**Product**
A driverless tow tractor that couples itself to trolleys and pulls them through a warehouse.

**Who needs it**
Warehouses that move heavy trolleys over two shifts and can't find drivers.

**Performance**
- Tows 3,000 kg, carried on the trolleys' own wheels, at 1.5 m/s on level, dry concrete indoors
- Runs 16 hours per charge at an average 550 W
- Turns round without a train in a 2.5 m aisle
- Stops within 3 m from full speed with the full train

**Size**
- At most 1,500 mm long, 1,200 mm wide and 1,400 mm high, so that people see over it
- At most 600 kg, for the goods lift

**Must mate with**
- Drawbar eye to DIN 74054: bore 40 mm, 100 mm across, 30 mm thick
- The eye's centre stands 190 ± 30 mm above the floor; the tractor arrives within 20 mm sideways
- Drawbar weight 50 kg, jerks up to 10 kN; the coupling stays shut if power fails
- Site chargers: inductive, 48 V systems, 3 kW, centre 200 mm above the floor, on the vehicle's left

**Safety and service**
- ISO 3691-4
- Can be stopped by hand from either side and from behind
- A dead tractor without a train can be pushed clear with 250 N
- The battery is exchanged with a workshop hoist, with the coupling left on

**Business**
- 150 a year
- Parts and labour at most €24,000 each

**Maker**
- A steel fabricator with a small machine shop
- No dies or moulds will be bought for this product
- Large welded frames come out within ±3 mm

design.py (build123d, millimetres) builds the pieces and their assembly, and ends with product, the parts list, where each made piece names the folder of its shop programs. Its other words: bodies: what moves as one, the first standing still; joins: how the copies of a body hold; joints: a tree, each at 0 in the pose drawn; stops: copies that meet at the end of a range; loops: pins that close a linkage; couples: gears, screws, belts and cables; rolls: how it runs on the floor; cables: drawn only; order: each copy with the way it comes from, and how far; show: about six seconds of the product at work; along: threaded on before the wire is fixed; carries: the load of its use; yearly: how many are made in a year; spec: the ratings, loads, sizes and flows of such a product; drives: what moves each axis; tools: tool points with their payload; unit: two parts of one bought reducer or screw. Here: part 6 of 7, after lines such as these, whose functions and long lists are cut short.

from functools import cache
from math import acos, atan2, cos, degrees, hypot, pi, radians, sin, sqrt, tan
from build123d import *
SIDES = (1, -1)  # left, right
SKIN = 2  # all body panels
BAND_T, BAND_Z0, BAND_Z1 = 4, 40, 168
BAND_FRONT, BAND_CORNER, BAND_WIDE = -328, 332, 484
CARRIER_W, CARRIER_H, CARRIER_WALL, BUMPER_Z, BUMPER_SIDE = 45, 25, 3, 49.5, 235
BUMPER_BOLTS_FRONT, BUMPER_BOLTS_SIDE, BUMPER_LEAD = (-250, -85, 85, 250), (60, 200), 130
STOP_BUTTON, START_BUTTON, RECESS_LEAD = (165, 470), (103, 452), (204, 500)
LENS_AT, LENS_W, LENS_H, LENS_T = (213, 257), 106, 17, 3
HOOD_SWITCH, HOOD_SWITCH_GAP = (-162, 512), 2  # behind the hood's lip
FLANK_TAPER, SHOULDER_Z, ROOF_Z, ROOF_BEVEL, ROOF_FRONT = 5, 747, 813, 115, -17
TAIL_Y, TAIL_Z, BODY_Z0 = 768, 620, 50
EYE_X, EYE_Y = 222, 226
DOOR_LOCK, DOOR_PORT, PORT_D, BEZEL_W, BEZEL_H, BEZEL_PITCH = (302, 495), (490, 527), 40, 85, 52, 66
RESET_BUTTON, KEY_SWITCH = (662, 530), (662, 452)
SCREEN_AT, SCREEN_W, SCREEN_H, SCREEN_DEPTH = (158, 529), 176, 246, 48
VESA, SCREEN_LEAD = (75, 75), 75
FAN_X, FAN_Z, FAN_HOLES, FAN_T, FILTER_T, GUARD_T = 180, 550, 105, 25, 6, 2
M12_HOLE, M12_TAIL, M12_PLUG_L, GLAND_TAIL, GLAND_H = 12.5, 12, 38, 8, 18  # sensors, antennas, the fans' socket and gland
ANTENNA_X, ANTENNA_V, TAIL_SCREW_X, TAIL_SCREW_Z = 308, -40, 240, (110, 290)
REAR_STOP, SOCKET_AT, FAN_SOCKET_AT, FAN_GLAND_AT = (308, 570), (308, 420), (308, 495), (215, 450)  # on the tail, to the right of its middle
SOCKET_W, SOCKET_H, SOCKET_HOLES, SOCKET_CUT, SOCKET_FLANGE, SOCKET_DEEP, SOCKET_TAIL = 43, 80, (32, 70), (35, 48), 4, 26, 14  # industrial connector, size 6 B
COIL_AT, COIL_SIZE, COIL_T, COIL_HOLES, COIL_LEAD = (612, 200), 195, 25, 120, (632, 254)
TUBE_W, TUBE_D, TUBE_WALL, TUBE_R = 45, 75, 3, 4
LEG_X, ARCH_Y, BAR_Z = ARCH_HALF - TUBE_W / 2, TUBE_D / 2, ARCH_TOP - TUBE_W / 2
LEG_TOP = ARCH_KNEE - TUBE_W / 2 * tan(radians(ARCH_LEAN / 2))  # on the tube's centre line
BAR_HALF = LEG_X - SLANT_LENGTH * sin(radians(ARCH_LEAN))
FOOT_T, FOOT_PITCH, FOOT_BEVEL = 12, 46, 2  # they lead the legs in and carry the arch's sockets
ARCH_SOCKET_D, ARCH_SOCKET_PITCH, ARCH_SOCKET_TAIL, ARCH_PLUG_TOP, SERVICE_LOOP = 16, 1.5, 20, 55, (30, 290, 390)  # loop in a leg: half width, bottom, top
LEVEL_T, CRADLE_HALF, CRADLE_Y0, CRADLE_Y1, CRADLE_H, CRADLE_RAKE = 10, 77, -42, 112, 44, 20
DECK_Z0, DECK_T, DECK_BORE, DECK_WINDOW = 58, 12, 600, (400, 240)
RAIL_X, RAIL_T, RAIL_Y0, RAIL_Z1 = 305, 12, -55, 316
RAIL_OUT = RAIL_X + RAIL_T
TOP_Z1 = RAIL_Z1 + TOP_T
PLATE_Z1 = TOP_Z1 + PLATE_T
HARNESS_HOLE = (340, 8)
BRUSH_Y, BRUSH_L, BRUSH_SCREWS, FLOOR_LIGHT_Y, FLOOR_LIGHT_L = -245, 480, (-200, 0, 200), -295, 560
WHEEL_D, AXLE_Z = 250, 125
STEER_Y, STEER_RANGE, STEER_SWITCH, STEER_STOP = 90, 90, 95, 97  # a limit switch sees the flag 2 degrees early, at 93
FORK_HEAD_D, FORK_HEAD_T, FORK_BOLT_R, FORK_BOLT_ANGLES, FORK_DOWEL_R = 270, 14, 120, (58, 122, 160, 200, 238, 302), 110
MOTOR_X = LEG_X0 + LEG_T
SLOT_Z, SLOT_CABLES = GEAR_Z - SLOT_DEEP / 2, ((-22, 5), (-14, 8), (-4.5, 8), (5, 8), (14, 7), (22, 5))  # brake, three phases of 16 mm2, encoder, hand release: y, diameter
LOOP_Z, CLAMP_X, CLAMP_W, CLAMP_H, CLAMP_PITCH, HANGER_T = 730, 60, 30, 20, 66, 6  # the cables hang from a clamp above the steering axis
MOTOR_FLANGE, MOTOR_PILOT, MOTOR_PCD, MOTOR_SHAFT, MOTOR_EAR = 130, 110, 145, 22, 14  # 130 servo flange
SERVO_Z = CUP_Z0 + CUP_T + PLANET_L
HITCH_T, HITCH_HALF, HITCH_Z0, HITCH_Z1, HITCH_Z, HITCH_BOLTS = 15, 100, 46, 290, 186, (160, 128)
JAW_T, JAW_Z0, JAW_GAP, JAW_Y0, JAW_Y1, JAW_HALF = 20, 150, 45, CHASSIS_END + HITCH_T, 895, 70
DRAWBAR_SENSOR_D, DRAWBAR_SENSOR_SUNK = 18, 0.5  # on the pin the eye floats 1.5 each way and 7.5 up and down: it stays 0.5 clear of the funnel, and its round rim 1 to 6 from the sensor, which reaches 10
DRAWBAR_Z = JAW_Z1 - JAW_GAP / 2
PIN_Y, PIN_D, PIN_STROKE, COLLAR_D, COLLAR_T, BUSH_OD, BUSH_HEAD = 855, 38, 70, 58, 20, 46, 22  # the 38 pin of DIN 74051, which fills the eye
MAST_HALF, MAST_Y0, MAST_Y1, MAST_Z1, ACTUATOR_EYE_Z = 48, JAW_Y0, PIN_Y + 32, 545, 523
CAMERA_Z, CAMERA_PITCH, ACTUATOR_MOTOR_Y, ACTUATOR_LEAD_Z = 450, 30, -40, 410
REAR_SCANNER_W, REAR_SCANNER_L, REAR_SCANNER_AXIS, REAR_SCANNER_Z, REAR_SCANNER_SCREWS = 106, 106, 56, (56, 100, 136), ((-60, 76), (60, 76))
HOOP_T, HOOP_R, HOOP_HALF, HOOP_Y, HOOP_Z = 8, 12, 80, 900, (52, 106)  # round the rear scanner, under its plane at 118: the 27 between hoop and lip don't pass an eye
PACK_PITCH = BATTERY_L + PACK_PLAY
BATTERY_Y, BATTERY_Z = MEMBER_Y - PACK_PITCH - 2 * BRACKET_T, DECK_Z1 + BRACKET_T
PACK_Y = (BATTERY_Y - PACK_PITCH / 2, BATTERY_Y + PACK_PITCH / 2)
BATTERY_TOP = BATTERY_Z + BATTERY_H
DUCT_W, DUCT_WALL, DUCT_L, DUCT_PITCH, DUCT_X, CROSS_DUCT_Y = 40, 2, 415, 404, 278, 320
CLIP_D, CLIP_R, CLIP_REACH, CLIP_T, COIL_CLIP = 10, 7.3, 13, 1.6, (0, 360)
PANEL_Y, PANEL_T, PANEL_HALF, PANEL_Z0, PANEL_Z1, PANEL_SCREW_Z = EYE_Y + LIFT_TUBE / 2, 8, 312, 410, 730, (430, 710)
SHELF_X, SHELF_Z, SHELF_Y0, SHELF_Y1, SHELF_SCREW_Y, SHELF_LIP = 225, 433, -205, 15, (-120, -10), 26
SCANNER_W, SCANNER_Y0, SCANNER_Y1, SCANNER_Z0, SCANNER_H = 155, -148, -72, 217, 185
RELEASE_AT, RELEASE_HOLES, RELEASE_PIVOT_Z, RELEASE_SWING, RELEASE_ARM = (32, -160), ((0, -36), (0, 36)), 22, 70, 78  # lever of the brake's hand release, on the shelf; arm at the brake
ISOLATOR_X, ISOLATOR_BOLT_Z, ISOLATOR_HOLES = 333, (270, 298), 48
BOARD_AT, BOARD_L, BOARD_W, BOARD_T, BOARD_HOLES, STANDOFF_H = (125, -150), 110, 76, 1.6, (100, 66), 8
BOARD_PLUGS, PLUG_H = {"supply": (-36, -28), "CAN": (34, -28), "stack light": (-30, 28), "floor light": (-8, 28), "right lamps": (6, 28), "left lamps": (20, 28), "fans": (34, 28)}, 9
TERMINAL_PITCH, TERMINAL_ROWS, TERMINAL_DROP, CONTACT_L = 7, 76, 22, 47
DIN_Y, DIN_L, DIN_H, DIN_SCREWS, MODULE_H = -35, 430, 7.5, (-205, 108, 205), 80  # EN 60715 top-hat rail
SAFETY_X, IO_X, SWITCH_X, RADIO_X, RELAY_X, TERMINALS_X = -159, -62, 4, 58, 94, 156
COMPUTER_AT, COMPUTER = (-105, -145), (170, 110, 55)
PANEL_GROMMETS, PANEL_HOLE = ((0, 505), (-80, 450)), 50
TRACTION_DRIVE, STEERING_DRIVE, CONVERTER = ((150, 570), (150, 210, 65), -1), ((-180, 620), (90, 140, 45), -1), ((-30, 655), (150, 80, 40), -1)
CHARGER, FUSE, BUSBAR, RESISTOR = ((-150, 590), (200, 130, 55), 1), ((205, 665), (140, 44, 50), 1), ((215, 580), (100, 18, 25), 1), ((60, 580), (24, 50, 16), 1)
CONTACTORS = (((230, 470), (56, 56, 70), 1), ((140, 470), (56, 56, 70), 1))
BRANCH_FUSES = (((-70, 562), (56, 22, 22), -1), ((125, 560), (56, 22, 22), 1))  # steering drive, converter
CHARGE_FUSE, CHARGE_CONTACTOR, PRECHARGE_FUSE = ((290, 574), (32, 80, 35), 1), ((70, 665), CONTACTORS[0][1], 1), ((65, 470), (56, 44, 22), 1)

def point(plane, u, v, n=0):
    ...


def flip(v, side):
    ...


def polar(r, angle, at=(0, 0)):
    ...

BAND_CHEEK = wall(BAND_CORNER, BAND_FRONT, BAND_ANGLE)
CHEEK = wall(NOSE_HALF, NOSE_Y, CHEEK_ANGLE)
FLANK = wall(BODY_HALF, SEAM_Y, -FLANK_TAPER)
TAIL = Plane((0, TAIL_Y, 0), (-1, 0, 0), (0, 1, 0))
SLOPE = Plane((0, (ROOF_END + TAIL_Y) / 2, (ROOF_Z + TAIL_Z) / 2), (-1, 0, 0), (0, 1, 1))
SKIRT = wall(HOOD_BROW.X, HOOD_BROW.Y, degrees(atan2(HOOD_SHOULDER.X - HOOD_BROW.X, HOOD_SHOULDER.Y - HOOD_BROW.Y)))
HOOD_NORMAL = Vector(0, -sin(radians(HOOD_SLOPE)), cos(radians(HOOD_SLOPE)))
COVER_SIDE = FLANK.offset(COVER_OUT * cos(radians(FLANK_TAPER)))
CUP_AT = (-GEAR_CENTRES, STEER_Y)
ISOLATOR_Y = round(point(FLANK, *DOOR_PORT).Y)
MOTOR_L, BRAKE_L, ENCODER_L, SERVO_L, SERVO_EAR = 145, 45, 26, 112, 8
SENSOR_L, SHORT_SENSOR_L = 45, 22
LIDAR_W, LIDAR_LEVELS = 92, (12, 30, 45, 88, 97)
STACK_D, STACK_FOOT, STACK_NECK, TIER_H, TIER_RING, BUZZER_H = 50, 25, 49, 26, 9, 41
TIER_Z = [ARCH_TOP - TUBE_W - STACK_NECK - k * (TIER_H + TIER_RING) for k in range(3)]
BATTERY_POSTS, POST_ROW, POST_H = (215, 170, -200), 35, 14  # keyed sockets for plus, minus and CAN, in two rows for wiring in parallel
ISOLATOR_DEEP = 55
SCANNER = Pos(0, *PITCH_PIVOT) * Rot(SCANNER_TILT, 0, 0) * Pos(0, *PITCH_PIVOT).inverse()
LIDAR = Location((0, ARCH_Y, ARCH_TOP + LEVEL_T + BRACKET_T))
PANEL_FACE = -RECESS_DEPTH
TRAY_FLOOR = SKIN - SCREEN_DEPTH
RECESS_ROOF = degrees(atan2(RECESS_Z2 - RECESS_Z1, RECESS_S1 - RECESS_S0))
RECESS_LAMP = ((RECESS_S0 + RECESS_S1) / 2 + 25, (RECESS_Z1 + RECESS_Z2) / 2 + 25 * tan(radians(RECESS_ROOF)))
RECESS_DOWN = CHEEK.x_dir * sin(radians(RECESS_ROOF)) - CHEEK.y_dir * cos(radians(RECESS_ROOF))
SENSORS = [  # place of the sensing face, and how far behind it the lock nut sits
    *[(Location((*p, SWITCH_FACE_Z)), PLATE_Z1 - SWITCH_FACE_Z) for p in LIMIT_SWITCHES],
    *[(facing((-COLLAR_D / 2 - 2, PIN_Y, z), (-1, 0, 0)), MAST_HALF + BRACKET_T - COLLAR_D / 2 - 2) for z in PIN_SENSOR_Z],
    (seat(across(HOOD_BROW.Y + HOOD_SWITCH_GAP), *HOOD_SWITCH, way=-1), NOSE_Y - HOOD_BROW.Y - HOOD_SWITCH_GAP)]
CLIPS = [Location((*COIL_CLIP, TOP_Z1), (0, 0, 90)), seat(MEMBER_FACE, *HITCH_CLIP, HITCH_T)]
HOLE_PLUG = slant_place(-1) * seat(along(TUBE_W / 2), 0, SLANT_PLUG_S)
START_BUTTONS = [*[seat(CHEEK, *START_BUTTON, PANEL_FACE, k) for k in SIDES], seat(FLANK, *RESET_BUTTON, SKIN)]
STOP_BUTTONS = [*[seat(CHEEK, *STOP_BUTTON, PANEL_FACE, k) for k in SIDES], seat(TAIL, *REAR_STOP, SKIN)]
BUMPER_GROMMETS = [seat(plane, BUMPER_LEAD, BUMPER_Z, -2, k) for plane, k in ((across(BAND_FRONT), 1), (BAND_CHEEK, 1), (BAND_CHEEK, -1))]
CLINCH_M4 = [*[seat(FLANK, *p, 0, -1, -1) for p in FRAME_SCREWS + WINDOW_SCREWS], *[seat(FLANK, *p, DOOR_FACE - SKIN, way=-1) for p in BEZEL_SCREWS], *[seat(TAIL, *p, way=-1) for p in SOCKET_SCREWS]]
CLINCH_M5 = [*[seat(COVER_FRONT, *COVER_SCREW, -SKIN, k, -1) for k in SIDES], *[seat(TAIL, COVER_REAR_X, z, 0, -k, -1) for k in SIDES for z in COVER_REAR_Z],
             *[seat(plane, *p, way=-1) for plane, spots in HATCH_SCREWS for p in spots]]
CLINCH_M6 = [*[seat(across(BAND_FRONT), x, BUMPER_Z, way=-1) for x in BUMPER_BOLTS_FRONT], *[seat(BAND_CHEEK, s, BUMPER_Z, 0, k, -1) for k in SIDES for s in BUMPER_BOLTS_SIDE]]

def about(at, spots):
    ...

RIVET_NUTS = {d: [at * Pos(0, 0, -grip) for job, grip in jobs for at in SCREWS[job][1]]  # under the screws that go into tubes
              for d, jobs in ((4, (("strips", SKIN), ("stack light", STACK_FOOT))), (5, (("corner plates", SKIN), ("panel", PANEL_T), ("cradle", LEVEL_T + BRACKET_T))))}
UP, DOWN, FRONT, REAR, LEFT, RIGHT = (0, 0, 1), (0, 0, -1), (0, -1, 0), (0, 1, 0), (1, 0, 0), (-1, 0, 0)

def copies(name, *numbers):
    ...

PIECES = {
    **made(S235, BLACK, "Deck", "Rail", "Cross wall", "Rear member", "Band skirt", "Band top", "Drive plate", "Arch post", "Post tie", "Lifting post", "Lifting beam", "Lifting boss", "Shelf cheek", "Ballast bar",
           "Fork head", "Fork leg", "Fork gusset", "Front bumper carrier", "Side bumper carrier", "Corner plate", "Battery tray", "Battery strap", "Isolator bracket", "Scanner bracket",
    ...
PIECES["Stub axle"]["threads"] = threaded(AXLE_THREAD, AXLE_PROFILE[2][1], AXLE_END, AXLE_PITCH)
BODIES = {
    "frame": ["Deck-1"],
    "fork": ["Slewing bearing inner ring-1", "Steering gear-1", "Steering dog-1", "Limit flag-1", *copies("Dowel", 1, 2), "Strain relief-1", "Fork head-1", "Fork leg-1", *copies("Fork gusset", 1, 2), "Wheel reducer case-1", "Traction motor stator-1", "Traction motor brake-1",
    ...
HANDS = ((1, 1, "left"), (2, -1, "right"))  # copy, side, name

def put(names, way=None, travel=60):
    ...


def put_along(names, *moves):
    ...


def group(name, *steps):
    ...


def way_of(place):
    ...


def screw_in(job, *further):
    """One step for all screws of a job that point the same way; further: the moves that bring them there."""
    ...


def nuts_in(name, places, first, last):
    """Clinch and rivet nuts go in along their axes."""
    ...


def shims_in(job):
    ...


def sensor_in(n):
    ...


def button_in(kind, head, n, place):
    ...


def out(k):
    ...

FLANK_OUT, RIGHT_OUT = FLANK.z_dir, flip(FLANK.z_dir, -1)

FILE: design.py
PANEL_COPIES = ["Traction servo drive-1", "Steering servo drive-1", "DC converter-1", "Branch fuse-1", "Charging rectifier-1", "Main fuse-1", "Minus busbar-1", "Precharge module-1", *copies("Contactor", 1, 2, 3), "Branch fuse-2",
                "Charge fuse-1", "Precharge fuse-1"]
# Screws without a lock nut, the dowels and the actuator's rod are set with threadlocker or retaining compound, which isn't listed
# Each weldment is welded and coated in a run of its own before anything is screwed to it; here both are one sequence
ORDER = [
    # chassis
    put("Deck-1"), put(copies("Rail", 1, 2), UP), put(["Cross wall-1", "Rear member-1"], UP, 270), put("Battery tray-1", UP, 420),
    group("skirt", put("Band skirt-1"), *nuts_in("Clinch nut M6", CLINCH_M6, 1, 8)), put("@skirt", DOWN, 130), put("Band top-1", UP, 420), put("Top deck-1", UP, 200),
    put([c for name in ("Arch post", "Lifting post", "Shelf cheek") for c in copies(name, 1, 2)], UP, 200), put(copies("Post tie", 1, 2), UP, 400), put("Lifting beam-1", UP), put(copies("Lifting boss", 1, 2), UP),
    put("Cable hanger-1", FRONT, 240), *nuts_in("Rivet nut M5", RIVET_NUTS[5], 9, 12), put(copies("Ballast bar", 1, 2), UP, 260), *screw_in("ballast"),
    put([*copies("Arch foot", 1, 2), *copies("Locating pin", 1, 2)], UP), *screw_in("arch feet"), put(copies("Arch socket", 1, 2), UP, 25),
    # rear wheels
    *[put(f"Stub axle-{n}", out(k)) for n, k, hand in HANDS], *screw_in("axles"),
    *[step for n, k, hand in HANDS for step in (
        group(f"{hand} wheel", put([f"Rear wheel centre-{n}", f"Rear wheel tread-{n}"]), put([f"Wheel bearing outer ring-{2 * n - 1}", f"Wheel bearing inner ring-{2 * n - 1}"], out(-k), 20),
              put(f"Bearing spacer-{n}", out(k), 50), put([f"Wheel bearing outer ring-{2 * n}", f"Wheel bearing inner ring-{2 * n}"], out(k), 20)),
        put(f"@{hand} wheel", out(k), 120), put(f"Axle lock nut-{n}", out(k), 20))],
    # steered drive
    group("steering head", put("Drive plate-1"), put(copies("Plate dowel", 1, 2), DOWN, 25), put(["Slewing bearing outer ring-1", "Slewing bearing inner ring-1"], DOWN), *screw_in("slewing outer"), *screw_in("steering stops"),
          group("gear", put("Steering gear-1"), put("Steering dog-1", UP, 30), put(copies("Dowel", 1, 2), DOWN, 30), put("Limit flag-1", UP, 30), *screw_in("flag")), put("@gear", DOWN), *screw_in("slewing inner")),
    put_along("@steering head", (0, 0, 300), (0, -700, 0)), *screw_in("drive plate"),
    group("drive", put("Fork head-1"), put("Fork leg-1", DOWN), put(copies("Fork gusset", 1, 2), LEFT, 70), put("Strain relief-1", UP, 25),
          put(["Wheel reducer case-1", "Wheel reducer hub-1", "Wheel reducer sun shaft-1"], RIGHT, 200), *screw_in("wheel reducer"),
          group("tyre", put("Wheel ring-1"), put("Drive tyre-1", LEFT, 90)), put("@tyre", RIGHT, 200), *screw_in("wheel ring"),
          put(["Traction motor stator-1", "Traction motor rotor-1", "Traction motor brake-1", "Traction motor encoder-1"], LEFT, 130), *screw_in("traction motor")),
    put("@drive", DOWN, 280), *screw_in("fork"),
    group("steering drive", put("Steering cup-1"), put(["Steering reducer case-1", "Steering reducer output shaft-1", "Steering reducer sun shaft-1"], UP, 90), *screw_in("steering reducer"),
          put(["Steering motor stator-1", "Steering motor rotor-1", "Steering motor encoder-1"], UP, 40), *screw_in("steering motor"),
          put("Steering pinion-1", DOWN, 45), put("Pinion washer-1", DOWN, 10), *screw_in("pinion")),
    put("@steering drive", UP, 560), *screw_in("cup"), *sensor_in(1), *sensor_in(2),
    # bumper and underside
    put("Front bumper carrier-1", FRONT), *screw_in("front bumper"), *[put(f"Side bumper carrier-{n}", flip(BAND_CHEEK.z_dir, k)) for n, k, hand in HANDS], *screw_in("side bumpers"),
    *[put(f"Bumper grommet-{n}", way_of(at)) for n, at in enumerate(BUMPER_GROMMETS, 1)],
    put("Front safety edge-1", FRONT), *[step for n, k, hand in HANDS for step in (put(f"Side safety edge-{n}", flip(BAND_CHEEK.z_dir, k)), put(f"Tube plug-{n}", flip(BAND_CHEEK.x_dir, k), 20))],
    *nuts_in("Rivet nut M5", RIVET_NUTS[5], 1, 8), put(copies("Corner plate", 1, 2), UP, 120), *screw_in("corner plates"),
    put(["Brush holder-1", "Brush bristles-1"], DOWN), *screw_in("brush"), put("Floor light-1", DOWN),
    # power and control
    put([*copies("Wiring duct", 1, 2, 3), "Cable clip-1"], UP, 500), *screw_in("ducts"), *screw_in("coil clip"), put("Cable clamp-1", FRONT, 200), *screw_in("cable clamp"),
    group("panel", put("Power panel-1"), put(copies("Panel grommet", 1, 2), REAR, 10), put(PANEL_COPIES[:4], FRONT), put(PANEL_COPIES[4:], REAR), *screw_in("panel units")),
    put_along("@panel", (0, 70, 0), (0, 0, 420)), *screw_in("panel"),
    group("isolator", put("Isolator bracket-1"), put("Isolator-1", RIGHT), *screw_in("isolator")), put("@isolator", UP, 560), *screw_in("isolator bracket"),
    group("scanner", put(["Safety scanner housing-1", "Safety scanner optics-1"]), put("Scanner yoke-1", REAR, 90), *screw_in("scanner"), put("Scanner bracket-1", REAR), *screw_in("scanner yoke")), put("@scanner", FRONT, 340), *screw_in("scanner bracket"),
    group("shelf", put("Control shelf-1"), put(["Navigation computer-1", "DIN rail-1", *copies("Board standoff", 1, 2, 3, 4)], UP), *screw_in("computer"), *screw_in("DIN rail"), put("Light board-1", UP), *screw_in("board"),
          put(["Brake release base-1", "Brake release lever-1"], UP), *screw_in("release"),
          put(["Safety controller-1", "Input output module-1", "Ethernet switch-1", "Wireless client-1", "Hitch safety relay-1", "Fused terminal block-1"], UP)),
    put("@shelf", UP, 420), *shims_in("shelf"), *screw_in("shelf"),
    # nose
    group("nose", put("Nose-1"), put("Nose sill-1", FRONT), put("Slot liner-1", REAR, 360),
          *[step for n, k, hand in HANDS for step in [put(f"{name}-{n}", flip(-CHEEK.z_dir, k), 50) for name in ("Lower recess wall", "Upper recess wall", "Button panel")]],
          put("Panel foot-1", -CHEEK.z_dir, 50), put("Slotted panel foot-1", flip(-CHEEK.z_dir, -1), 50),
          *[step for n, k, hand in HANDS for step in (put(f"Cheek lens-{n}", flip(-CHEEK.z_dir, k), 20), put(f"Cheek lamp-{n}", flip(-CHEEK.z_dir, k), 20), put(f"Recess lamp-{n}", flip(CHEEK.z_dir, k), 50),
                                                      put(f"Recess grommet-{n}", flip(CHEEK.z_dir, k), 50), *button_in("Stop button", "head", n, STOP_BUTTONS[n - 1]), *button_in("Green button", "cap", n, START_BUTTONS[n - 1]))],
          put("Hood seal-1", UP, 20), *sensor_in(5), put("Thin nut M12x1-10", FRONT, 10)),
    put("@nose", FRONT, 500), *screw_in("nose feet"), *shims_in("posts"),

    # rear body
    group("body", put("Roof-1"), *nuts_in("Clinch nut M5", CLINCH_M5, 3, 18), *nuts_in("Clinch nut M4", CLINCH_M4, 11, 14),
          group("left flank", put("Left flank-1"), *nuts_in("Clinch nut M5", CLINCH_M5, 1, 1), put("Panel foot-2", -FLANK_OUT)), put("@left flank", LEFT),
          group("right flank", put("Right flank-1"), *nuts_in("Clinch nut M5", CLINCH_M5, 2, 2), *nuts_in("Clinch nut M4", CLINCH_M4, 1, 8), put("Slotted panel foot-2", -RIGHT_OUT)), put("@right flank", RIGHT),
          put("Roof stiffener-1", FRONT, 90), put("Hood jamb-1", FRONT), put(copies("Antenna", 1, 2), SLOPE.z_dir, 20), put(copies("Thin nut M12x1", 6, 7), -SLOPE.z_dir, 20),
          *button_in("Green button", "cap", 3, START_BUTTONS[2]), *button_in("Key switch", None, 1, START_BUTTONS[2]), *button_in("Stop button", "head", 3, STOP_BUTTONS[2]),
          put("Hitch socket-1", REAR), *screw_in("hitch socket"), put("Fan socket-1", REAR), put("Thin nut M12x1-11", FRONT, 20),
          group("screen", put("Screen frame-1"), put("Screen tray-1", -RIGHT_OUT), put(["Touch screen case-1", "Touch screen glass-1"], RIGHT_OUT), *screw_in("screen")),
          put("@screen", RIGHT_OUT), *screw_in("screen frame"), put(copies("Window spacer", 1, 2, 3, 4), RIGHT_OUT), put("Screen window-1", RIGHT_OUT), *screw_in("window"),
          group("door", put("Door-1"), *nuts_in("Clinch nut M4", CLINCH_M4, 9, 10), *[put([f"Door hinge leaf-{n}", f"Door hinge base-{n}"], -FLANK_OUT, 15) for n in (1, 2)],
                put(["Door gasket-1", "Port pane-1"], -FLANK_OUT), put("Port bezel-1", FLANK_OUT), *screw_in("bezel")),
          put("@door", FLANK_OUT), *screw_in("door"), put("Cam lock barrel-1", FLANK_OUT, 20), put("Cam lock nut-1", -FLANK_OUT, 20), put("Cam lock plug-1", -FLANK_OUT, 20)),
    put("@body", UP, 800), *shims_in("bosses"), *shims_in("upper tail"), *shims_in("lower tail"), put(copies("Thick washer M6", 1, 2, 3, 4), REAR), *screw_in("tail"), put(copies("Eye bolt", 1, 2), UP, 20),
    group("left cover", put("Left cover wall-1"), put("Left cover top-1", UP), put("Charging coil-1", FLANK_OUT), *screw_in("coil")), put("@left cover", LEFT, 120),
    group("right cover", put("Right cover wall-1"), put("Right cover top-1", UP)), put("@right cover", RIGHT, 120), *screw_in("cover fronts"), *screw_in("cover rears"),
    # hitch
    group("hitch", put("Hitch plate-1"), put("Lower jaw-1", REAR), put("Hitch funnel-1", UP, 130), put("Upper jaw-1", UP, 90), put("Hitch mast-1", UP), put(copies("Jaw lip", 1, 2), REAR), put("Scanner hoop-1", REAR),
          put("Lower bush-1", DOWN), put("Rear camera-1", REAR), *screw_in("camera"), put("Mast grommet-1", RIGHT, 10), put("Drawbar sensor-1", FRONT), put("Sensor nut M18x1-1", FRONT),
          put(["Rear scanner housing-1", "Rear scanner optics-1"], DOWN, 100), *screw_in("rear scanner"), put("Cable clip-2", REAR), *screw_in("hitch clip"),
          *[step for n in (3, 4) for step in (group(f"sensor {n}", put(f"Proximity switch-{n}"), put(f"Thin nut M12x1-{n}", RIGHT, SENSOR_L)), put(f"@sensor {n}", RIGHT, 40),
                                              put_along(f"Thin nut M12x1-{n + 5}", (30, 0, 0), (0, 0, 330)))],
          put("Upper bush-1", UP, 340), group("actuator", put(["Hitch actuator case-1", "Hitch actuator rod-1"]), put("Hitch pin-1", DOWN, 20)), put("@actuator", UP, 410),
          put(copies("Actuator spacer", 1, 2), UP), put("Mast cap-1", UP), *screw_in("actuator"), put("Lock nut M8-1", RIGHT, 20)),
    put("@hitch", REAR), *screw_in("hitch", (0, 180, 0)), put("Hitch plug-1", REAR),
    # battery packs, by hoist through the hatch
    put_along("Battery-1", (0, PACK_PITCH, 0), (0, 0, 800)), put("Battery-2", UP, 800),
    *[step for n in (1, 2) for step in (group(f"strap {n}", put(f"Battery strap-{n}"), put(f"Battery pad-{n}", DOWN, 220)), put_along(f"@strap {n}", (0, 16, 0), (0, 0, 280), (0, 600, 0)))], *screw_in("straps"),
    group("hatch", put("Tail hatch-1"), put(copies("Fan filter", 1, 2), REAR), put(copies("Fan", 1, 2), FRONT), put("Fan gland-1", REAR), put("Fan gland nut-1", FRONT), put(copies("Fan guard", 1, 2), FRONT),
          *screw_in("fans"), put(copies("Lock nut M4", *range(1, 9)), FRONT, 10)),
    put("@hatch", UP, 520), *screw_in("hatch"), put("Fan plug-1", REAR),
    # arch
    group("arch", put("Arch bar-1"), put("Arch slant-1", LEFT), put("Right arch slant-1", RIGHT), *[step for n, k, hand in HANDS for step in (put(f"Arch leg-{n}", DOWN), put(copies("Arch spacer", 2 * n - 1, 2 * n), out(-k)))],
          *nuts_in("Rivet nut M4", RIVET_NUTS[4], 1, 12), *nuts_in("Rivet nut M5", RIVET_NUTS[5], 13, 16), put("Arch grommet-1", REAR, 10), put("Hole plug-1", way_of(HOLE_PLUG), 12), put("Levelling plate-1", UP),
          group("lidar", put("Lidar cradle-1"), put(["Lidar base-1", "Lidar body-1", "Lidar window-1", "Lidar cap-1"], UP), *screw_in("lidar")), put("@lidar", UP), *screw_in("cradle"), *screw_in("cradle front"),
          put(["Stack light base-1", *copies("Stack light tier", 1, 2, 3), *copies("Stack light coupling ring", 1, 2), "Stack light buzzer-1"], DOWN), *screw_in("stack light")),
    put(copies("Arch plug", 1, 2), UP, 20),  # they hang out of the legs on their loops, and go on while the arch is 200 above the band
    put("@arch", UP, 700), *shims_in("spacers"), *screw_in("arch sides"),
    *[put_along(copies(name, first + 2 * n - 2, first + 2 * n - 1), (-k * 110, 0, 0), (0, -85, 0), (0, 0, 500)) for n, k, hand in HANDS for name, first in (("Thick washer M8", 1), ("Lock nut M8", 2))],
    *[put(f"Bright strip-{n}", out(k)) for n, k, hand in HANDS], *screw_in("strips"),
    # hood
    group("hood", put("Hood centre-1"), put("Left hood wing-1", LEFT), put("Right hood wing-1", RIGHT), put(copies("Hood doubler", 1, 2), -HOOD_NORMAL), put(copies("Strut lug", 1, 2), -HOOD_NORMAL),
          *[put(f"Bow handle-{n}", flip(SKIRT.z_dir, k)) for n, k, hand in HANDS], *screw_in("handles"),
          *[put([f"Hood hinge leaf-{n}", f"Hood hinge base-{n}"], HOOD_NORMAL) for n in (1, 2)], *screw_in("hood leaves"),
          *[step for n, k, hand in HANDS for step in (put([f"Gas strut tube-{n}", f"Gas strut rod-{n}"], out(-k)), put(f"Stay spacer-{2 * n - 1}", out(-k), 20),
                                                      put(f"Hood stay-{n}", out(-k), 30), put(f"Shoulder screw-{2 * n - 1}", out(-k), 30))]),
    put_along("@hood", (0, -15, 15), (0, -150, 150)), *screw_in("roof leaves", (0, -20, 20), (0, -200, 0)),
    *[{**step, "aside": dict.fromkeys(BODIES["hood"], [0, -100, 200])} for n, k, hand in HANDS
      for step in (put(f"Stay spacer-{2 * n}", FRONT, 300), put_along(f"Shoulder screw-{2 * n}", (-k * 30, 0, 0), (0, -300, 0)))],
]

RED, DARK, ORANGE, GREY, GREEN, YELLOW, VIOLET = [f"{colour} plastic" for colour in ("#b01c1c", "#18181a", "#e06a10", "#8a8d90", "#2f8a3c", "#d9b91c", "#5d3f8f")]
CABLE_BEND, LANE, DUCT_Z = 3.5, 7, TOP_Z1 + DUCT_W / 2  # bends in diameters; between the cables of a bundle
OVER_MODULES, OVER_BEAM, RISER_FOOT = SHELF_Z + 105, ROOF_Z - 18, 120


def cable(d, finish, *corners, on_fork=0, bend=CABLE_BEND):
    """A cable along straights, with a bend at each corner; its last on_fork corners turn with the fork."""
    corners, through = [Vector(c) for c in corners], []
    ways = [(b - a).normalized() for a, b in zip(corners, corners[1:])]
    for k, (corner, before, after) in enumerate(zip(corners, [ways[0], *ways], [*ways, ways[-1]])):
        setback = bend * d * tan(radians(before.get_angle(after)) / 2)
        for at, way in [(corner - before * setback, before), (corner + after * setback, after)][:1 + (setback > 0.01)]:
            through.append(["fork" if k >= len(corners) - on_fork else "frame", [round(v, 1) for v in at], [round(v, 3) for v in way]])
    return {"d": d, "finish": finish, "through": through}


def socket(unit, u, v, out):
    """A socket on a unit of the power panel, and the point at which its cable turns."""
    (x, z), size, face = unit
    y = PANEL_Y + PANEL_T * (face > 0) + face * size[2]
    return [(x + u, y, z + v), (x + u, y + face * out, z + v)]


def terminal(module_x, place, row, over):
    """A terminal of a module on the rail, in the rear (1) or front (-1) row, and the point above it."""
    return [(module_x + place * TERMINAL_PITCH, DIN_Y + row * TERMINAL_ROWS / 2, z) for z in (SHELF_Z + DIN_H + MODULE_H - TERMINAL_DROP, OVER_MODULES + over)]


def board_plug(name, over, shift=0):
    x, y = about(BOARD_AT, [BOARD_PLUGS[name]])[0]
    return [(x + shift, y, z) for z in (SHELF_Z + STANDOFF_H + BOARD_T + PLUG_H, OVER_MODULES + over)]


def computer_port(n, over):
    return [(COMPUTER_AT[0] + 15 + 18 * n, COMPUTER_AT[1] + 40 - 12 * n, z) for z in (SHELF_Z + COMPUTER[2], OVER_MODULES + over)]


def battery_post(pack, n, row, rise):
    """The plus (0), minus (1) or CAN (2) socket of a pack, in its rear (1) or front (-1) row, and the point above it."""
    return [(BATTERY_POSTS[n], PACK_Y[pack] + row * POST_ROW, BATTERY_TOP + POST_H + k * rise) for k in (0, 1)]


def isolator_stud(k, out):
    return [(ISOLATOR_X - ISOLATOR_DEEP - j * out, ISOLATOR_Y, DOOR_PORT[1] + k * 15) for j in (0, 1)]


def power_way(u, v, rear, front):
    """Forward through the power panel's upper grommet."""
    return [(PANEL_GROMMETS[0][0] + u, PANEL_Y + y, PANEL_GROMMETS[0][1] + v) for y in (rear, -front)]


def bundled(shift, *route):
    """The corners of a cable that keeps its place in a bundle; shift is where it lies at the start of the bundle's route."""
    route = [Vector(c) for c in route]
    ways, corners = [(b - a).normalized() for a, b in zip(route, route[1:])], [route[0] + shift]
    for corner, before, after in zip(route[1:], ways, [*ways[1:], ways[-1]]):
        corners.append(corners[-1] + before * (corner - corners[-1]).dot(before + after) / before.dot(before + after))
    return corners


def loom(n, rear, *onward):
    """The nth lane of the signal loom, from the shelf rearward through the panel's lower grommet."""
    (x, z), shift = PANEL_GROMMETS[1], Vector(n % 4 - 1.5, 0, n // 4 - 1.5) * LANE
    corners = bundled(shift, (x, STEER_Y + 60, z), (x, PANEL_Y + rear, z), *onward)
    return [(x + shift.X, SHELF_Y1 + 25, z + shift.Z + 95), *corners]


def ducted(n, k, end, *onward):
    """A lane of the loom that drops into the cross duct and runs rearward in the left (1) or right (-1) one, as far as y = end."""
    return loom(n, CROSS_DUCT_Y - PANEL_Y, (PANEL_GROMMETS[1][0], CROSS_DUCT_Y, DUCT_Z), (k * DUCT_X, CROSS_DUCT_Y, DUCT_Z), (k * DUCT_X, end, DUCT_Z), *onward)


def to_hitch(d, finish, start, n):
    """A lead from the shelf to the hitch's socket in the tail."""
    x, z = -SOCKET_AT[0], SOCKET_AT[1]
    return cable(d, finish, *start, *ducted(n, -1, BATTERY_Y, (-DUCT_X, BATTERY_Y + 30, z - 20), (x, TAIL_Y - 70, z), (x, TAIL_Y + SKIN - SOCKET_TAIL, z)))


def from_plug(v, w, x):
    """A lead that leaves the side of the hitch's plug, and the point at which it turns."""
    return [(u, PIN_Y + ACTUATOR_MOTOR_Y + v * LANE, ACTUATOR_LEAD_Z + w * LANE) for u in (SOCKET_W / 2 - SOCKET_AT[0], x)]


def down_the_plate(shift, z):
    """Down the hitch plate through its clip."""
    loop = (CLIPS[1] * Pos(CLIP_REACH + shift, 0, CLIP_R)).position
    return [(loop.X, loop.Y, high) for high in (HITCH_Z1 + 20, z)]


def jumper(d, finish, start, end, over):
    """A lead between two terminals (module, place, row), laid along the tops of the modules."""
    a, b = terminal(*start, over), terminal(*end, over)
    return cable(d, finish, *a, *[(x, DIN_Y, z) for x, y, z in (a[1], b[1])], *back(b))


def riser(k, u, v, z0, over):
    """Up beside a rail, in line with the deck's harness hole."""
    return [(k * (HARNESS_HOLE[0] + u), HARNESS_HOLE[1] + v, z) for z in (z0, OVER_MODULES + over)]


def down_the_arch(d, finish, k, side, shift, *start):
    """From the top bar down a leg to its plug; the loop pays out 230 mm, so that the arch can be lifted and unplugged."""
    half, low, high = SERVICE_LOOP
    way = bundled(shift, *start, (k * BAR_HALF, ARCH_Y, BAR_Z), (k * LEG_X, ARCH_Y, LEG_TOP), (k * LEG_X, ARCH_Y, high + 170))
    plug = BAND_Z1 + FOOT_T + ARCH_PLUG_TOP
    loop = ((0, high + 120), (half, high + 60), (half, low), (0, low), (0, high), (-half, high), (-half, low), (0, plug + 15), (0, plug))
    return cable(d, finish, *way, *[(k * LEG_X + side * LANE / 2, ARCH_Y + y, z) for y, z in loop], bend=3)


def from_the_arch(d, finish, k, side, u, v, over, *end):
    """From the socket in a foot of the arch through the band and up to the shelf."""
    way = [(k * LEG_X, ARCH_Y, z) for z in (BAND_Z1 + FOOT_T - ARCH_SOCKET_TAIL, RISER_FOOT)]
    return cable(d, finish, *bundled((0, side * LANE / 2, 0), *way, *riser(k, u, v, RISER_FOOT, over)), *end)


def square_to(plane, spot, k, *depths):
    return [flip(point(plane, *spot, n), k) for n in depths]


def sensor_lead(n, out):
    return [(SENSORS[n - 1][0] * Pos(0, 0, SENSOR_L + k * out)).position for k in (0, 1)]


def back(corners):
    return corners[::-1]


def above(corner, over):
    return Vector(corner.X, corner.Y, OVER_MODULES + over)


def button_lead(spot, k, place, over):
    lead = square_to(CHEEK, spot, k, PANEL_FACE - CONTACT_L, PANEL_FACE - CONTACT_L - 13)
    return cable(3.5, YELLOW, *lead, above(lead[1], over - 30), (k * (SHELF_X + 12), DIN_Y - 25, OVER_MODULES + over), *back(terminal(SAFETY_X, place, -1, over)))


def motor_cable(finish, y, d, u):
    """It rises to the clamp and hangs from there through the slewing bearing, so that the steering twists 0.4 m of it."""
    plug, bend = socket(TRACTION_DRIVE, u, -85, PANEL_Y - TRACTION_DRIVE[1][2] - STEER_Y - y)
    way = [(bend[0], LOOP_Z), (0, LOOP_Z), (0, SLOT_Z), (BOX_X, SLOT_Z), (BOX_X, BOX_TOP)]
    return cable(d, finish, plug, bend, *[(x, STEER_Y + y, z) for x, z in way], on_fork=3)


def lidar_leads(d, side, over, *end):
    way = [*[(0, y, LIDAR.position.Z + 20) for y in (ARCH_Y + LIDAR_W / 2, CRADLE_Y1 + 12)], (0, CRADLE_Y1 + 12, BAR_Z + 2), (0, ARCH_Y, BAR_Z + 2)]
    return [down_the_arch(d, DARK, -1, side, (side * 3, 0, 0), *way), from_the_arch(d, DARK, -1, side, 8, 8, over, *end)]


def release_cable(y, d):
    """The Bowden cable from the lever through the clamp and the slewing bearing to the brake's arm."""
    x, turn = RELEASE_AT[0], FORK_HEAD_D / 2 + 3
    lever = [(x, RELEASE_AT[1] + 26, SHELF_Z + 14), (x, DIN_Y - 65, SHELF_Z + 14), (x, DIN_Y - 65, LOOP_Z - 70), (CLAMP_X + 60, STEER_Y + y, LOOP_Z - 70)]
    way = [(u, STEER_Y + y, z) for u, z in ((CLAMP_X + 60, LOOP_Z), (0, LOOP_Z), (0, SLOT_Z), (turn, SLOT_Z))]
    brake = [(u, STEER_Y + RELEASE_ARM, z) for u, z in ((turn, BOX_TOP - 15), (turn, AXLE_Z), (MOTOR_X + MOTOR_L + 4, AXLE_Z))]
    return cable(d, RED, *lever, *way, *brake, on_fork=5, bend=6)


def scanner_lead(k, out):
    """Out of the scanner's side, over the yoke's arm."""
    at = (SCANNER * Pos(k * SCANNER_W / 2, SCANNER_Y1 - 40, PLATE_Z1 + 25)).position
    return [at, (k * out, at.Y, at.Z)]


def screen_lead(d, finish, side, over, *end):
    way = [*square_to(FLANK, (SCREEN_AT[0], SCREEN_AT[1] - SCREEN_LEAD), -1, TRAY_FLOOR, TRAY_FLOOR - 24), (-RAIL_OUT - 9, STEER_Y, 470), (-SHELF_X - 30, SHELF_Y1 + 20, OVER_MODULES + over)]
    return cable(d, finish, *bundled((0, 0, side * 3), *way), *end)


def lamp_leads(k, plug):
    recess, cheek = square_to(CHEEK, RECESS_LEAD, k, PANEL_FACE + 10, PANEL_FACE - 35), square_to(CHEEK, (LENS_AT[0] - 35, LENS_AT[1]), k, -LENS_T - 8, -50)
    lamp_end = flip(point(CHEEK, *polar(25, RECESS_ROOF, RECESS_LAMP), PANEL_FACE + 8) + RECESS_DOWN * 2, k)
    return [cable(2.5, GREY, lamp_end, *recess, above(recess[1], 56), (k * SHELF_X, DIN_Y - 50, OVER_MODULES + 56), *back(board_plug(plug, 56, 1.5))),
            cable(2.5, GREY, *cheek, above(cheek[1], -150), (k * (SHELF_X + 18), DIN_Y - 62, SHELF_Z - 30), (k * (SHELF_X + 18), DIN_Y - 62, OVER_MODULES + 62), *back(board_plug(plug, 62, -1.5)))]


(K1, K2), K3, (STEERING_FUSE, CONVERTER_FUSE) = CONTACTORS, CHARGE_CONTACTOR, BRANCH_FUSES
STUD_Y = PANEL_Y + PANEL_T + K1[1][2] - 5
BOX_TOP, BOX_X = AXLE_Z + MOTOR_FLANGE / 2 + 22, MOTOR_X + 55
COIL_LOOP = (CLIPS[0] * Pos(CLIP_REACH, 0, CLIP_R)).position
FAN_LEAD_Y = TAIL_Y + SKIN - FAN_T + 5
# Supply rails
#   48 V from two LiFePO4 packs of 125 Ah in parallel, each with its BMS; a short draws about 5 kA. Plus through the 125 A class T fuse, the isolator
#     and the contactors K1 and K2 to the traction drive, in 25 mm2; minus through the busbar. The precharge module bridges K2, with a 6 A fuse in each lead.
#     The branches to the steering drive and the converter have a 30 A fuse each. The chassis carries no current.
#   Charging, 60 A in 16 mm2: rectifier, contactor K3, 80 A fuse, and in behind the isolator. The rectifier lives on the pad's field; it takes current and voltage
#     from both BMS by CAN, and holds K3 only while they allow charging.
#   24 V, 12.5 A from the DC converter, which is fed ahead of K1; 10 A at most are drawn. The key's second contact switches it on, and off after 30 s for the computer:
#     parked, the vehicle draws 2 mA. Each unit has a fused way and a lead of its own: computer (1.5 A), safety controller with both scanners, relay and contactors (1.6 A),
#     input and output module with the hitch (2.3 A, fuse 6 A), light board (1 A), traction drive's logic with encoder and brake (1.2 A), steering drive's logic with encoder,
#     lidar, screen, camera, Ethernet switch and wireless client (under 0.5 A each). Leads of 5 mm have 0.75 mm2, those of 4 mm 0.34 mm2 and a 2 A fuse.
#     Drives, encoders and CAN so stay alive when K1 and K2 are open.
# Drivers and inputs
#   Traction motor (60 A, 120 A peak): traction drive, three orange single cores of 16 mm2 through the slewing bearing; brake (black) and encoder (green) beside them.
#   Steering motor (11 A, 20 A peak) and its encoder: steering drive. Both drives, the packs, the rectifier, the light board and the module hang on the computer's CAN bus.
#   Three stop buttons, green buttons, key switch, three safety edges, front and rear scanner, hood switch, brake release, both steering limit switches: safety controller, yellow cables.
#   Both safety encoders are looped through their drives to its motion monitor, which switches the scanners' fields with speed, direction and steering angle. It allows 1.5 m/s
#     straight on, 0.5 m/s in bends, 0.3 m/s backward and with a train on a radius under 2 m, and 0.08 m/s wherever a field is cut short (docking, coupling). It reports by Ethernet.
#   Braking: motor or spring brake (6 N m x 25 = 150 N m), never both, hold the tyre back with 1200 N at most. With 700 N of rolling resistance the full train slows at 0.53 m/s2
#     and stands in 2.3 m from 1.5 m/s, inside the 3 m field; empty it stands in 0.7 m. The train then pushes with 1020 N, which the rear tyres (2400 N) hold up to 50 degrees of drawbar.
#   A scanner or the raised hood stops both drives with that force, watched (stop category 1); then torque is off and the brake closes. K1 and K2 stay in.
#   An edge or a stop button cuts the torque, drops K1, K2 and the precharge relay, and closes the brake at once (stop category 0, 40 ms). An edge is the only guard
#     at 0.08 m/s alone: the full train then runs on 10 mm and the empty tractor 5, of the edge's 15.
#   Without power, the red lever under the hood lifts the brake by a Bowden cable, and about 150 N push the tractor; while it is pulled, the safety controller keeps the torque off.
#   Hitch actuator (2 A): motor output of the input and output module, through the contacts of the hitch's safety relay. The safety controller holds that relay only
#     at standstill, with the rear field clear and no stop button pressed. The output limits the closing pin to 140 N. Pin and drawbar sensors: the module's inputs.
#   Stack light, buzzer, floor, cheek and recess lamps and both fans: eight low-side switches of the light board.
#   The leads of the hitch and of the hatch's fans each pass a plug outside the fixed tail, and those of the arch a plug in each foot.
#   Outside the ducts the leads are tied together; ties and the ducts' lids are left off
CABLES = [
    # 48 V
    *[cable(d, finish, *battery_post(0, n, 1, 36), *back(battery_post(1, n, -1, 36))) for n, (d, finish) in enumerate(((9, RED), (9, DARK), (4, VIOLET)))],
    cable(9, RED, *battery_post(0, 0, -1, 190), *back(socket(FUSE, -50, 0, 50))),
    cable(9, RED, *socket(FUSE, 50, 0, 110), *back(isolator_stud(1, 34))),
    cable(9, RED, *isolator_stud(-1, 34), (244, 450, DOOR_PORT[1] - 15), *back(socket(K1, 0, 13, 50))),
    cable(9, RED, *socket(K1, 0, -13, 40), *back(socket(K2, 0, -13, 40))),
    cable(9, RED, *socket(K2, 0, 13, 50), *power_way(8, -8, 123, 105), *back(socket(TRACTION_DRIVE, -60, -90, 40))),
    cable(9, DARK, *battery_post(0, 1, -1, 93), *back(socket(BUSBAR, -10, 0, 130))),
    cable(9, DARK, *socket(BUSBAR, -40, 0, 70), *power_way(8, 8, 98, 120), *back(socket(TRACTION_DRIVE, -60, -70, 55))),
    cable(5, RED, *socket(TRACTION_DRIVE, -60, -45, 22), *back(socket(STEERING_FUSE, 18, 0, 65))),
    cable(5, RED, *socket(STEERING_FUSE, -18, 0, 48), *back(socket(STEERING_DRIVE, 32, -62, 25))),
    cable(5, DARK, *socket(TRACTION_DRIVE, -60, -25, 34), *back(socket(STEERING_DRIVE, 20, -66, 54))),
    cable(5, RED, (K1[0][0], STUD_Y, K1[0][1] + 20), (K1[0][0], STUD_Y, 530), *back(socket(CONVERTER_FUSE, 18, 0, 43))),
    cable(5, RED, *socket(CONVERTER_FUSE, -18, 0, 48), *power_way(-8, -4, 78, 75), *back(socket(CONVERTER, 22, -20, 35))),
    cable(5, DARK, *socket(BUSBAR, 15, 0, 25), (120, PANEL_Y + 58, 540), *power_way(-8, 10, 58, 60), *back(socket(CONVERTER, 10, -20, 20))),
    cable(8, RED, *socket(CHARGER, 80, 10, 60), *back(socket(K3, 0, 13, 45))),
    cable(8, RED, *socket(K3, 0, -13, 35), (CHARGE_FUSE[0][0] - 90, 335, 625), *back(socket(CHARGE_FUSE, 0, 25, 46))),
    cable(9, RED, *socket(CHARGE_FUSE, 0, -25, 33), (CHARGE_FUSE[0][0], STUD_Y, K1[0][1] + 13), (K1[0][0] + 7, STUD_Y, K1[0][1] + 13)),
    cable(3, GREY, *socket(CHARGER, 90, -5, 16), (-10, PANEL_Y + 40, K3[0][1]), (K3[0][0] - K3[1][0] / 2, PANEL_Y + 40, K3[0][1])),
    cable(8, DARK, *socket(CHARGER, 60, -35, 85), (60, 389, 606), *back(socket(BUSBAR, -25, 0, 90))),
    cable(10, ORANGE, *square_to(COVER_SIDE, COIL_LEAD, 1, SKIN, -92), (338, 700, 405), *[(DUCT_X + LANE, y, z) for y, z in ((645, 405), (560, DUCT_Z), (480, DUCT_Z), (COIL_LOOP.Y, 410))], (170, COIL_LOOP.Y, 410),
          *[(x, COIL_LOOP.Y, COIL_LOOP.Z) for x in (50, CHARGER[0][0])], *back(socket(CHARGER, 0, -35, COIL_LOOP.Y - PANEL_Y - PANEL_T - CHARGER[1][2]))),
    *[cable(5, RED, *socket(PRECHARGE_FUSE, 18, k * 13, STUD_Y - PANEL_Y - PANEL_T - PRECHARGE_FUSE[1][2]), (K2[0][0] - 7, STUD_Y, K2[0][1] + k * 13)) for k in SIDES],
    *[cable(3, RED, *socket(RESISTOR, 0, -k * 15, 29 - k * 8), *back(socket(PRECHARGE_FUSE, -12, k * 13, 23 - k * 8))) for k in SIDES],
    # motors
    *[motor_cable(finish, y, d, 10 + 12 * n) for n, (finish, (y, d)) in enumerate(zip((DARK, ORANGE, ORANGE, ORANGE, GREEN), SLOT_CABLES))],
    *[cable(d, finish, (BOX_X + 25, y, BOX_TOP - 12), (x, y, BOX_TOP - 12), (x, y, AXLE_Z + r), on_fork=3)
      for d, finish, x, y, r in ((3, DARK, MOTOR_X + MOTOR_L + BRAKE_L / 2, STEER_Y + 6, 58.7), (4, GREEN, MOTOR_X + MOTOR_L + BRAKE_L + ENCODER_L / 2, STEER_Y, 38))],
    cable(6, ORANGE, *[(CUP_AT[0], STEER_Y + y, SERVO_Z + SERVO_L - 17) for y in (44, 78)], *back(socket(STEERING_DRIVE, 6, -42, 33))),
    cable(5, GREEN, *[(*CUP_AT, SERVO_Z + SERVO_L + ENCODER_L + z) for z in (0, 32)], *back(socket(STEERING_DRIVE, -20, -15, 40))),
    release_cable(*SLOT_CABLES[-1]),
    # 24 V
    cable(7, GREY, *socket(CONVERTER, 60, 20, 50), *back(terminal(TERMINALS_X, 4, 1, 60))),
    cable(5, GREY, *terminal(TERMINALS_X, -3, -1, 4), *back(computer_port(3, 4))),
    cable(4, GREY, *terminal(TERMINALS_X, -4, -1, -4), *back(board_plug("supply", -4))),
    *[jumper(d, GREY, (TERMINALS_X, way, 1), (x, place, 1), over) for d, way, x, place, over in ((4, -5, RADIO_X, 1, -13), (4, -4, SWITCH_X, 0.5, -8), (5, -3, IO_X, 2, -2), (5, -2, SAFETY_X, 7, 4))],
    cable(4, GREY, *terminal(TERMINALS_X, 5, 1, -10), *back(socket(TRACTION_DRIVE, 55, -42, 40))),
    cable(4, GREY, *terminal(TERMINALS_X, 2, 1, 112), (-100, STEER_Y - 50, OVER_MODULES + 112), *back(socket(STEERING_DRIVE, 36, 6, 50))),
    cable(3.5, GREY, *socket(CONVERTER, -55, -25, PANEL_Y - CONVERTER[1][2] - STEER_Y - 60), *ducted(4, 1, 695)[1:], *square_to(FLANK, (KEY_SWITCH[0] - 6, KEY_SWITCH[1] - 10), 1, -62, SKIN - CONTACT_L)),
    *lidar_leads(4, 1, 86, (0, DIN_Y + 18, OVER_MODULES + 86), *back(terminal(TERMINALS_X, 0, 1, 86))),
    screen_lead(4, GREY, 1, 74, (TERMINALS_X - 10, SHELF_Y1 + 20, OVER_MODULES + 74), *back(terminal(TERMINALS_X, 1, 1, 74))),
    # CAN
    cable(4, VIOLET, *computer_port(2, 12), *back(board_plug("CAN", 12))),
    cable(4, VIOLET, *computer_port(0, -2), *back(terminal(IO_X, 0, -1, -2))),
    cable(4, VIOLET, *terminal(IO_X, -4, 1, 58), *back(socket(STEERING_DRIVE, 36, -24, 60))),
    cable(4, VIOLET, *socket(STEERING_DRIVE, 36, -38, 40), *back(socket(TRACTION_DRIVE, -40, 0, 20))),
    cable(4, VIOLET, *terminal(IO_X, -3, 1, -10), *loom(0, 90), *back(socket(CHARGER, 40, -50, 27))),
    cable(4, VIOLET, *socket(CHARGER, -50, -35, 40), *back(battery_post(0, 2, -1, 68))),
    # Ethernet and antennas
    cable(5, GREEN, *computer_port(1, 22), *back(terminal(SWITCH_X, -0.5, -1, 22))),
    cable(4, GREEN, *terminal(SWITCH_X, 2.5, -1, -15), *back(terminal(RADIO_X, -1, -1, -15))),
    jumper(4, GREEN, (SWITCH_X, -2.5, -1), (SAFETY_X, 7, -1), -12),
    cable(5, GREEN, *scanner_lead(1, 125), (125, SHELF_Y1 + 20, PLATE_Z1 + 25), (125, SHELF_Y1 + 20, OVER_MODULES), *back(terminal(SWITCH_X, 1.5, 1, 0))),
    screen_lead(5, GREEN, -1, 66, *back(terminal(SWITCH_X, -1.5, 1, 66))),
    *lidar_leads(5, -1, 80, *back(terminal(SWITCH_X, -0.5, 1, 80))),
    *[cable(3, DARK, *terminal(RADIO_X, k + 1, 1, 215), *[(k * (EYE_X + 35), y, OVER_BEAM) for y in (EYE_Y - 50, EYE_Y + 70)], *square_to(SLOPE, (-ANTENNA_X, ANTENNA_V), k, -70, SKIN - 14)) for k in SIDES],

    # safety circuits
    *[button_lead(spot, k, place, over) for spot, k, place, over in ((STOP_BUTTON, 1, 3, 30), (START_BUTTON, 1, 2, 38), (STOP_BUTTON, -1, -5, 30), (START_BUTTON, -1, -4, 38))],
    cable(3.5, YELLOW, *terminal(SAFETY_X, 1, 1, 14), *ducted(12, -1, 540), *square_to(TAIL, REAR_STOP, 1, -85, SKIN - CONTACT_L)),
    cable(6, YELLOW, *scanner_lead(-1, 120), (-120, SHELF_Y1 + 30, PLATE_Z1 + 25), (-120, SHELF_Y1 + 30, OVER_MODULES - 14), *back(terminal(SAFETY_X, 4, 1, -14))),
    cable(3.5, YELLOW, *sensor_lead(1, 45), (-130, SHELF_Y1 + 22, PLATE_Z1 + 53), (-130, SHELF_Y1 + 22, OVER_MODULES - 20), *back(terminal(SAFETY_X, -6, 1, -20))),
    cable(3.5, YELLOW, *sensor_lead(2, 50), (-140, SHELF_Y1 + 14, PLATE_Z1 + 60), (-140, SHELF_Y1 + 20, OVER_MODULES - 20), *back(terminal(SAFETY_X, -7, 1, -20))),
    cable(3.5, YELLOW, *sensor_lead(5, 100), (HOOD_SWITCH[0], DIN_Y - 85, OVER_MODULES + 6), *back(terminal(SAFETY_X, -2, -1, 6))),
    cable(3.5, YELLOW, *[(RELEASE_AT[0] - x, RELEASE_AT[1] + 18, SHELF_Z + 14) for x in (12, 27)], (RELEASE_AT[0] - 27, RELEASE_AT[1] + 18, OVER_MODULES + 46), *back(terminal(SAFETY_X, 5, -1, 46))),
    cable(4, YELLOW, *[(BUMPER_LEAD, BAND_FRONT - n, BUMPER_Z) for n in (BAND_T + CARRIER_W, -16)], (RAIL_OUT, BAND_FRONT + 16, BUMPER_Z), *riser(1, 0, -6, BUMPER_Z, 44), (0, DIN_Y + 10, OVER_MODULES + 44), *back(terminal(SAFETY_X, -3, 1, 44))),
    *[cable(4, YELLOW, *square_to(BAND_CHEEK, (BUMPER_LEAD, BUMPER_Z), k, BAND_T + CARRIER_W, -25), *riser(k, 6, -2, BUMPER_Z, 50), (k * SHELF_X, DIN_Y + 10, OVER_MODULES + 50), *back(terminal(SAFETY_X, place, 1, 50))) for k, place in ((1, -4), (-1, -5))],
    *[cable(4, YELLOW, *terminal(SAFETY_X, place, 1, over), *loom(n, rear), *[(x, PANEL_Y + rear, z) for x, z in ((-40, PANEL_Z0 + 5), (unit[0][0], PANEL_Z0 + 5), (unit[0][0], unit[0][1] - unit[1][0] / 2))])
      for unit, place, over, n, rear in ((K1, 5, -8, 2, 46), (K2, 6, -2, 3, 30))],
    cable(3, YELLOW, *terminal(SAFETY_X, 0, 1, 6), *loom(7, 58), (RESISTOR[0][0] - 20, PANEL_Y + 58, 450), *back(socket(RESISTOR, -6, 0, 18))),
    *[cable(3.5, YELLOW, *terminal(SAFETY_X, place, 1, over), *ducted(n, 1, 712), *square_to(FLANK, spot, 1, -out, SKIN - CONTACT_L))
      for spot, place, over, n, out in ((RESET_BUTTON, -1, 20, 11, 75), (KEY_SWITCH, -2, 28, 15, 62))],
    cable(4, YELLOW, *terminal(SAFETY_X, 0, -1, 96), (SAFETY_X, STEER_Y, OVER_MODULES + 96), *back(socket(STEERING_DRIVE, 20, -8, 40))),
    cable(4, YELLOW, *terminal(SAFETY_X, 1, -1, 104), *back(socket(TRACTION_DRIVE, 0, 0, 50))),
    cable(5, GREEN, *terminal(SAFETY_X, -3, -1, 96), (SAFETY_X - 21, STEER_Y, OVER_MODULES + 96), *back(socket(STEERING_DRIVE, -4, -8, 40))),
    cable(5, GREEN, *terminal(SAFETY_X, -1, -1, 130), *back(socket(TRACTION_DRIVE, -20, 0, 50))),
    jumper(4, YELLOW, (SAFETY_X, 6, -1), (RELAY_X, 0.5, -1), 16),
    # hitch, as far as its socket
    jumper(5, GREY, (IO_X, 3, -1), (RELAY_X, -0.5, -1), 10),
    to_hitch(5, GREY, terminal(RELAY_X, -0.5, 1, 20), 10),
    *[to_hitch(3.5, GREY, terminal(IO_X, place, 1, over), n) for place, over, n in ((-2, -6, 1), (-1, 0, 5), (0, 0, 6))],
    to_hitch(5, YELLOW, terminal(SAFETY_X, 3, 1, 4), 8),
    to_hitch(5, GREEN, terminal(SWITCH_X, -2.5, 1, 12), 9),
    to_hitch(4, GREY, terminal(TERMINALS_X, -1, 1, 34), 13),
    # hitch, from its plug
    cable(5, GREY, *from_plug(0, 0, -19)),
    *[cable(3.5, GREY, *from_plug(v, -1, -130), *back(sensor_lead(n, out))) for n, v, out in ((3, 0, 45), (4, 1, 25))],
    cable(3.5, GREY, *from_plug(-1, 0, -140), *down_the_plate(-3, DRAWBAR_Z), (-DRAWBAR_SENSOR_D / 2, JAW_Y0 + CLIP_R, DRAWBAR_Z)),
    cable(5, YELLOW, *from_plug(-1, -1, -150), *down_the_plate(2.2, JAW_Z0 - 5), *[(-x, JAW_Y0 + 40, z) for x, z in ((HOOP_HALF - 7, JAW_Z0 - 20), (HOOP_HALF - 7, HOOP_Z[1] - 20), (REAR_SCANNER_W / 2, HOOP_Z[1] - 20))]),
    *[cable(d, finish, *from_plug(v, 1, -130), *[(-x, MAST_Y1 + 15, CAMERA_Z + z) for x in (70, 32)]) for d, finish, v, z in ((5, GREEN, 0, 4), (4, GREY, 1, -4))],
    # lamps and fans
    down_the_arch(5, DARK, 1, 0, (0, 0, 0), *[(0, y, z) for y, z in ((ARCH_Y + STACK_D / 2, TIER_Z[0] + 8), (TUBE_D + 17, TIER_Z[0] + 8), (TUBE_D + 17, BAR_Z - 4), (ARCH_Y, BAR_Z - 4))]),
    from_the_arch(5, GREY, 1, 0, 0, 12, 70, (SHELF_X - 40, DIN_Y, OVER_MODULES + 70), *back(board_plug("stack light", 70))),
    cable(3, GREY, *[(x, FLOOR_LIGHT_Y, DECK_Z0 - 4) for x in (FLOOR_LIGHT_L / 2, RAIL_X - 5)], *riser(1, -6, 2, BUMPER_Z, 78), (SHELF_X - 40, DIN_Y - 12, OVER_MODULES + 78), *back(board_plug("floor light", 78))),
    *lamp_leads(1, "left lamps"), *lamp_leads(-1, "right lamps"),
    cable(4, GREY, *board_plug("fans", 24), (0, DIN_Y, OVER_MODULES + 24), *ducted(14, -1, 570), *square_to(TAIL, FAN_SOCKET_AT, 1, -70, SKIN - M12_TAIL)),
    cable(4, DARK, *square_to(TAIL, FAN_SOCKET_AT, 1, SKIN + M12_PLUG_L, SKIN + M12_PLUG_L + 16), *square_to(TAIL, FAN_GLAND_AT, 1, SKIN + M12_PLUG_L + 16, FAN_LEAD_Y - TAIL_Y),
          (-FAN_GLAND_AT[0], FAN_LEAD_Y, FAN_Z - 60), bend=3),
    cable(4, GREY, *[(k * (FAN_X - 60), FAN_LEAD_Y, FAN_Z + 15) for k in SIDES]),
]

product = {
    "name": "Autonomous tow tractor",
    "yearly": 150,
    "pieces": PIECES,
    "bodies": BODIES,
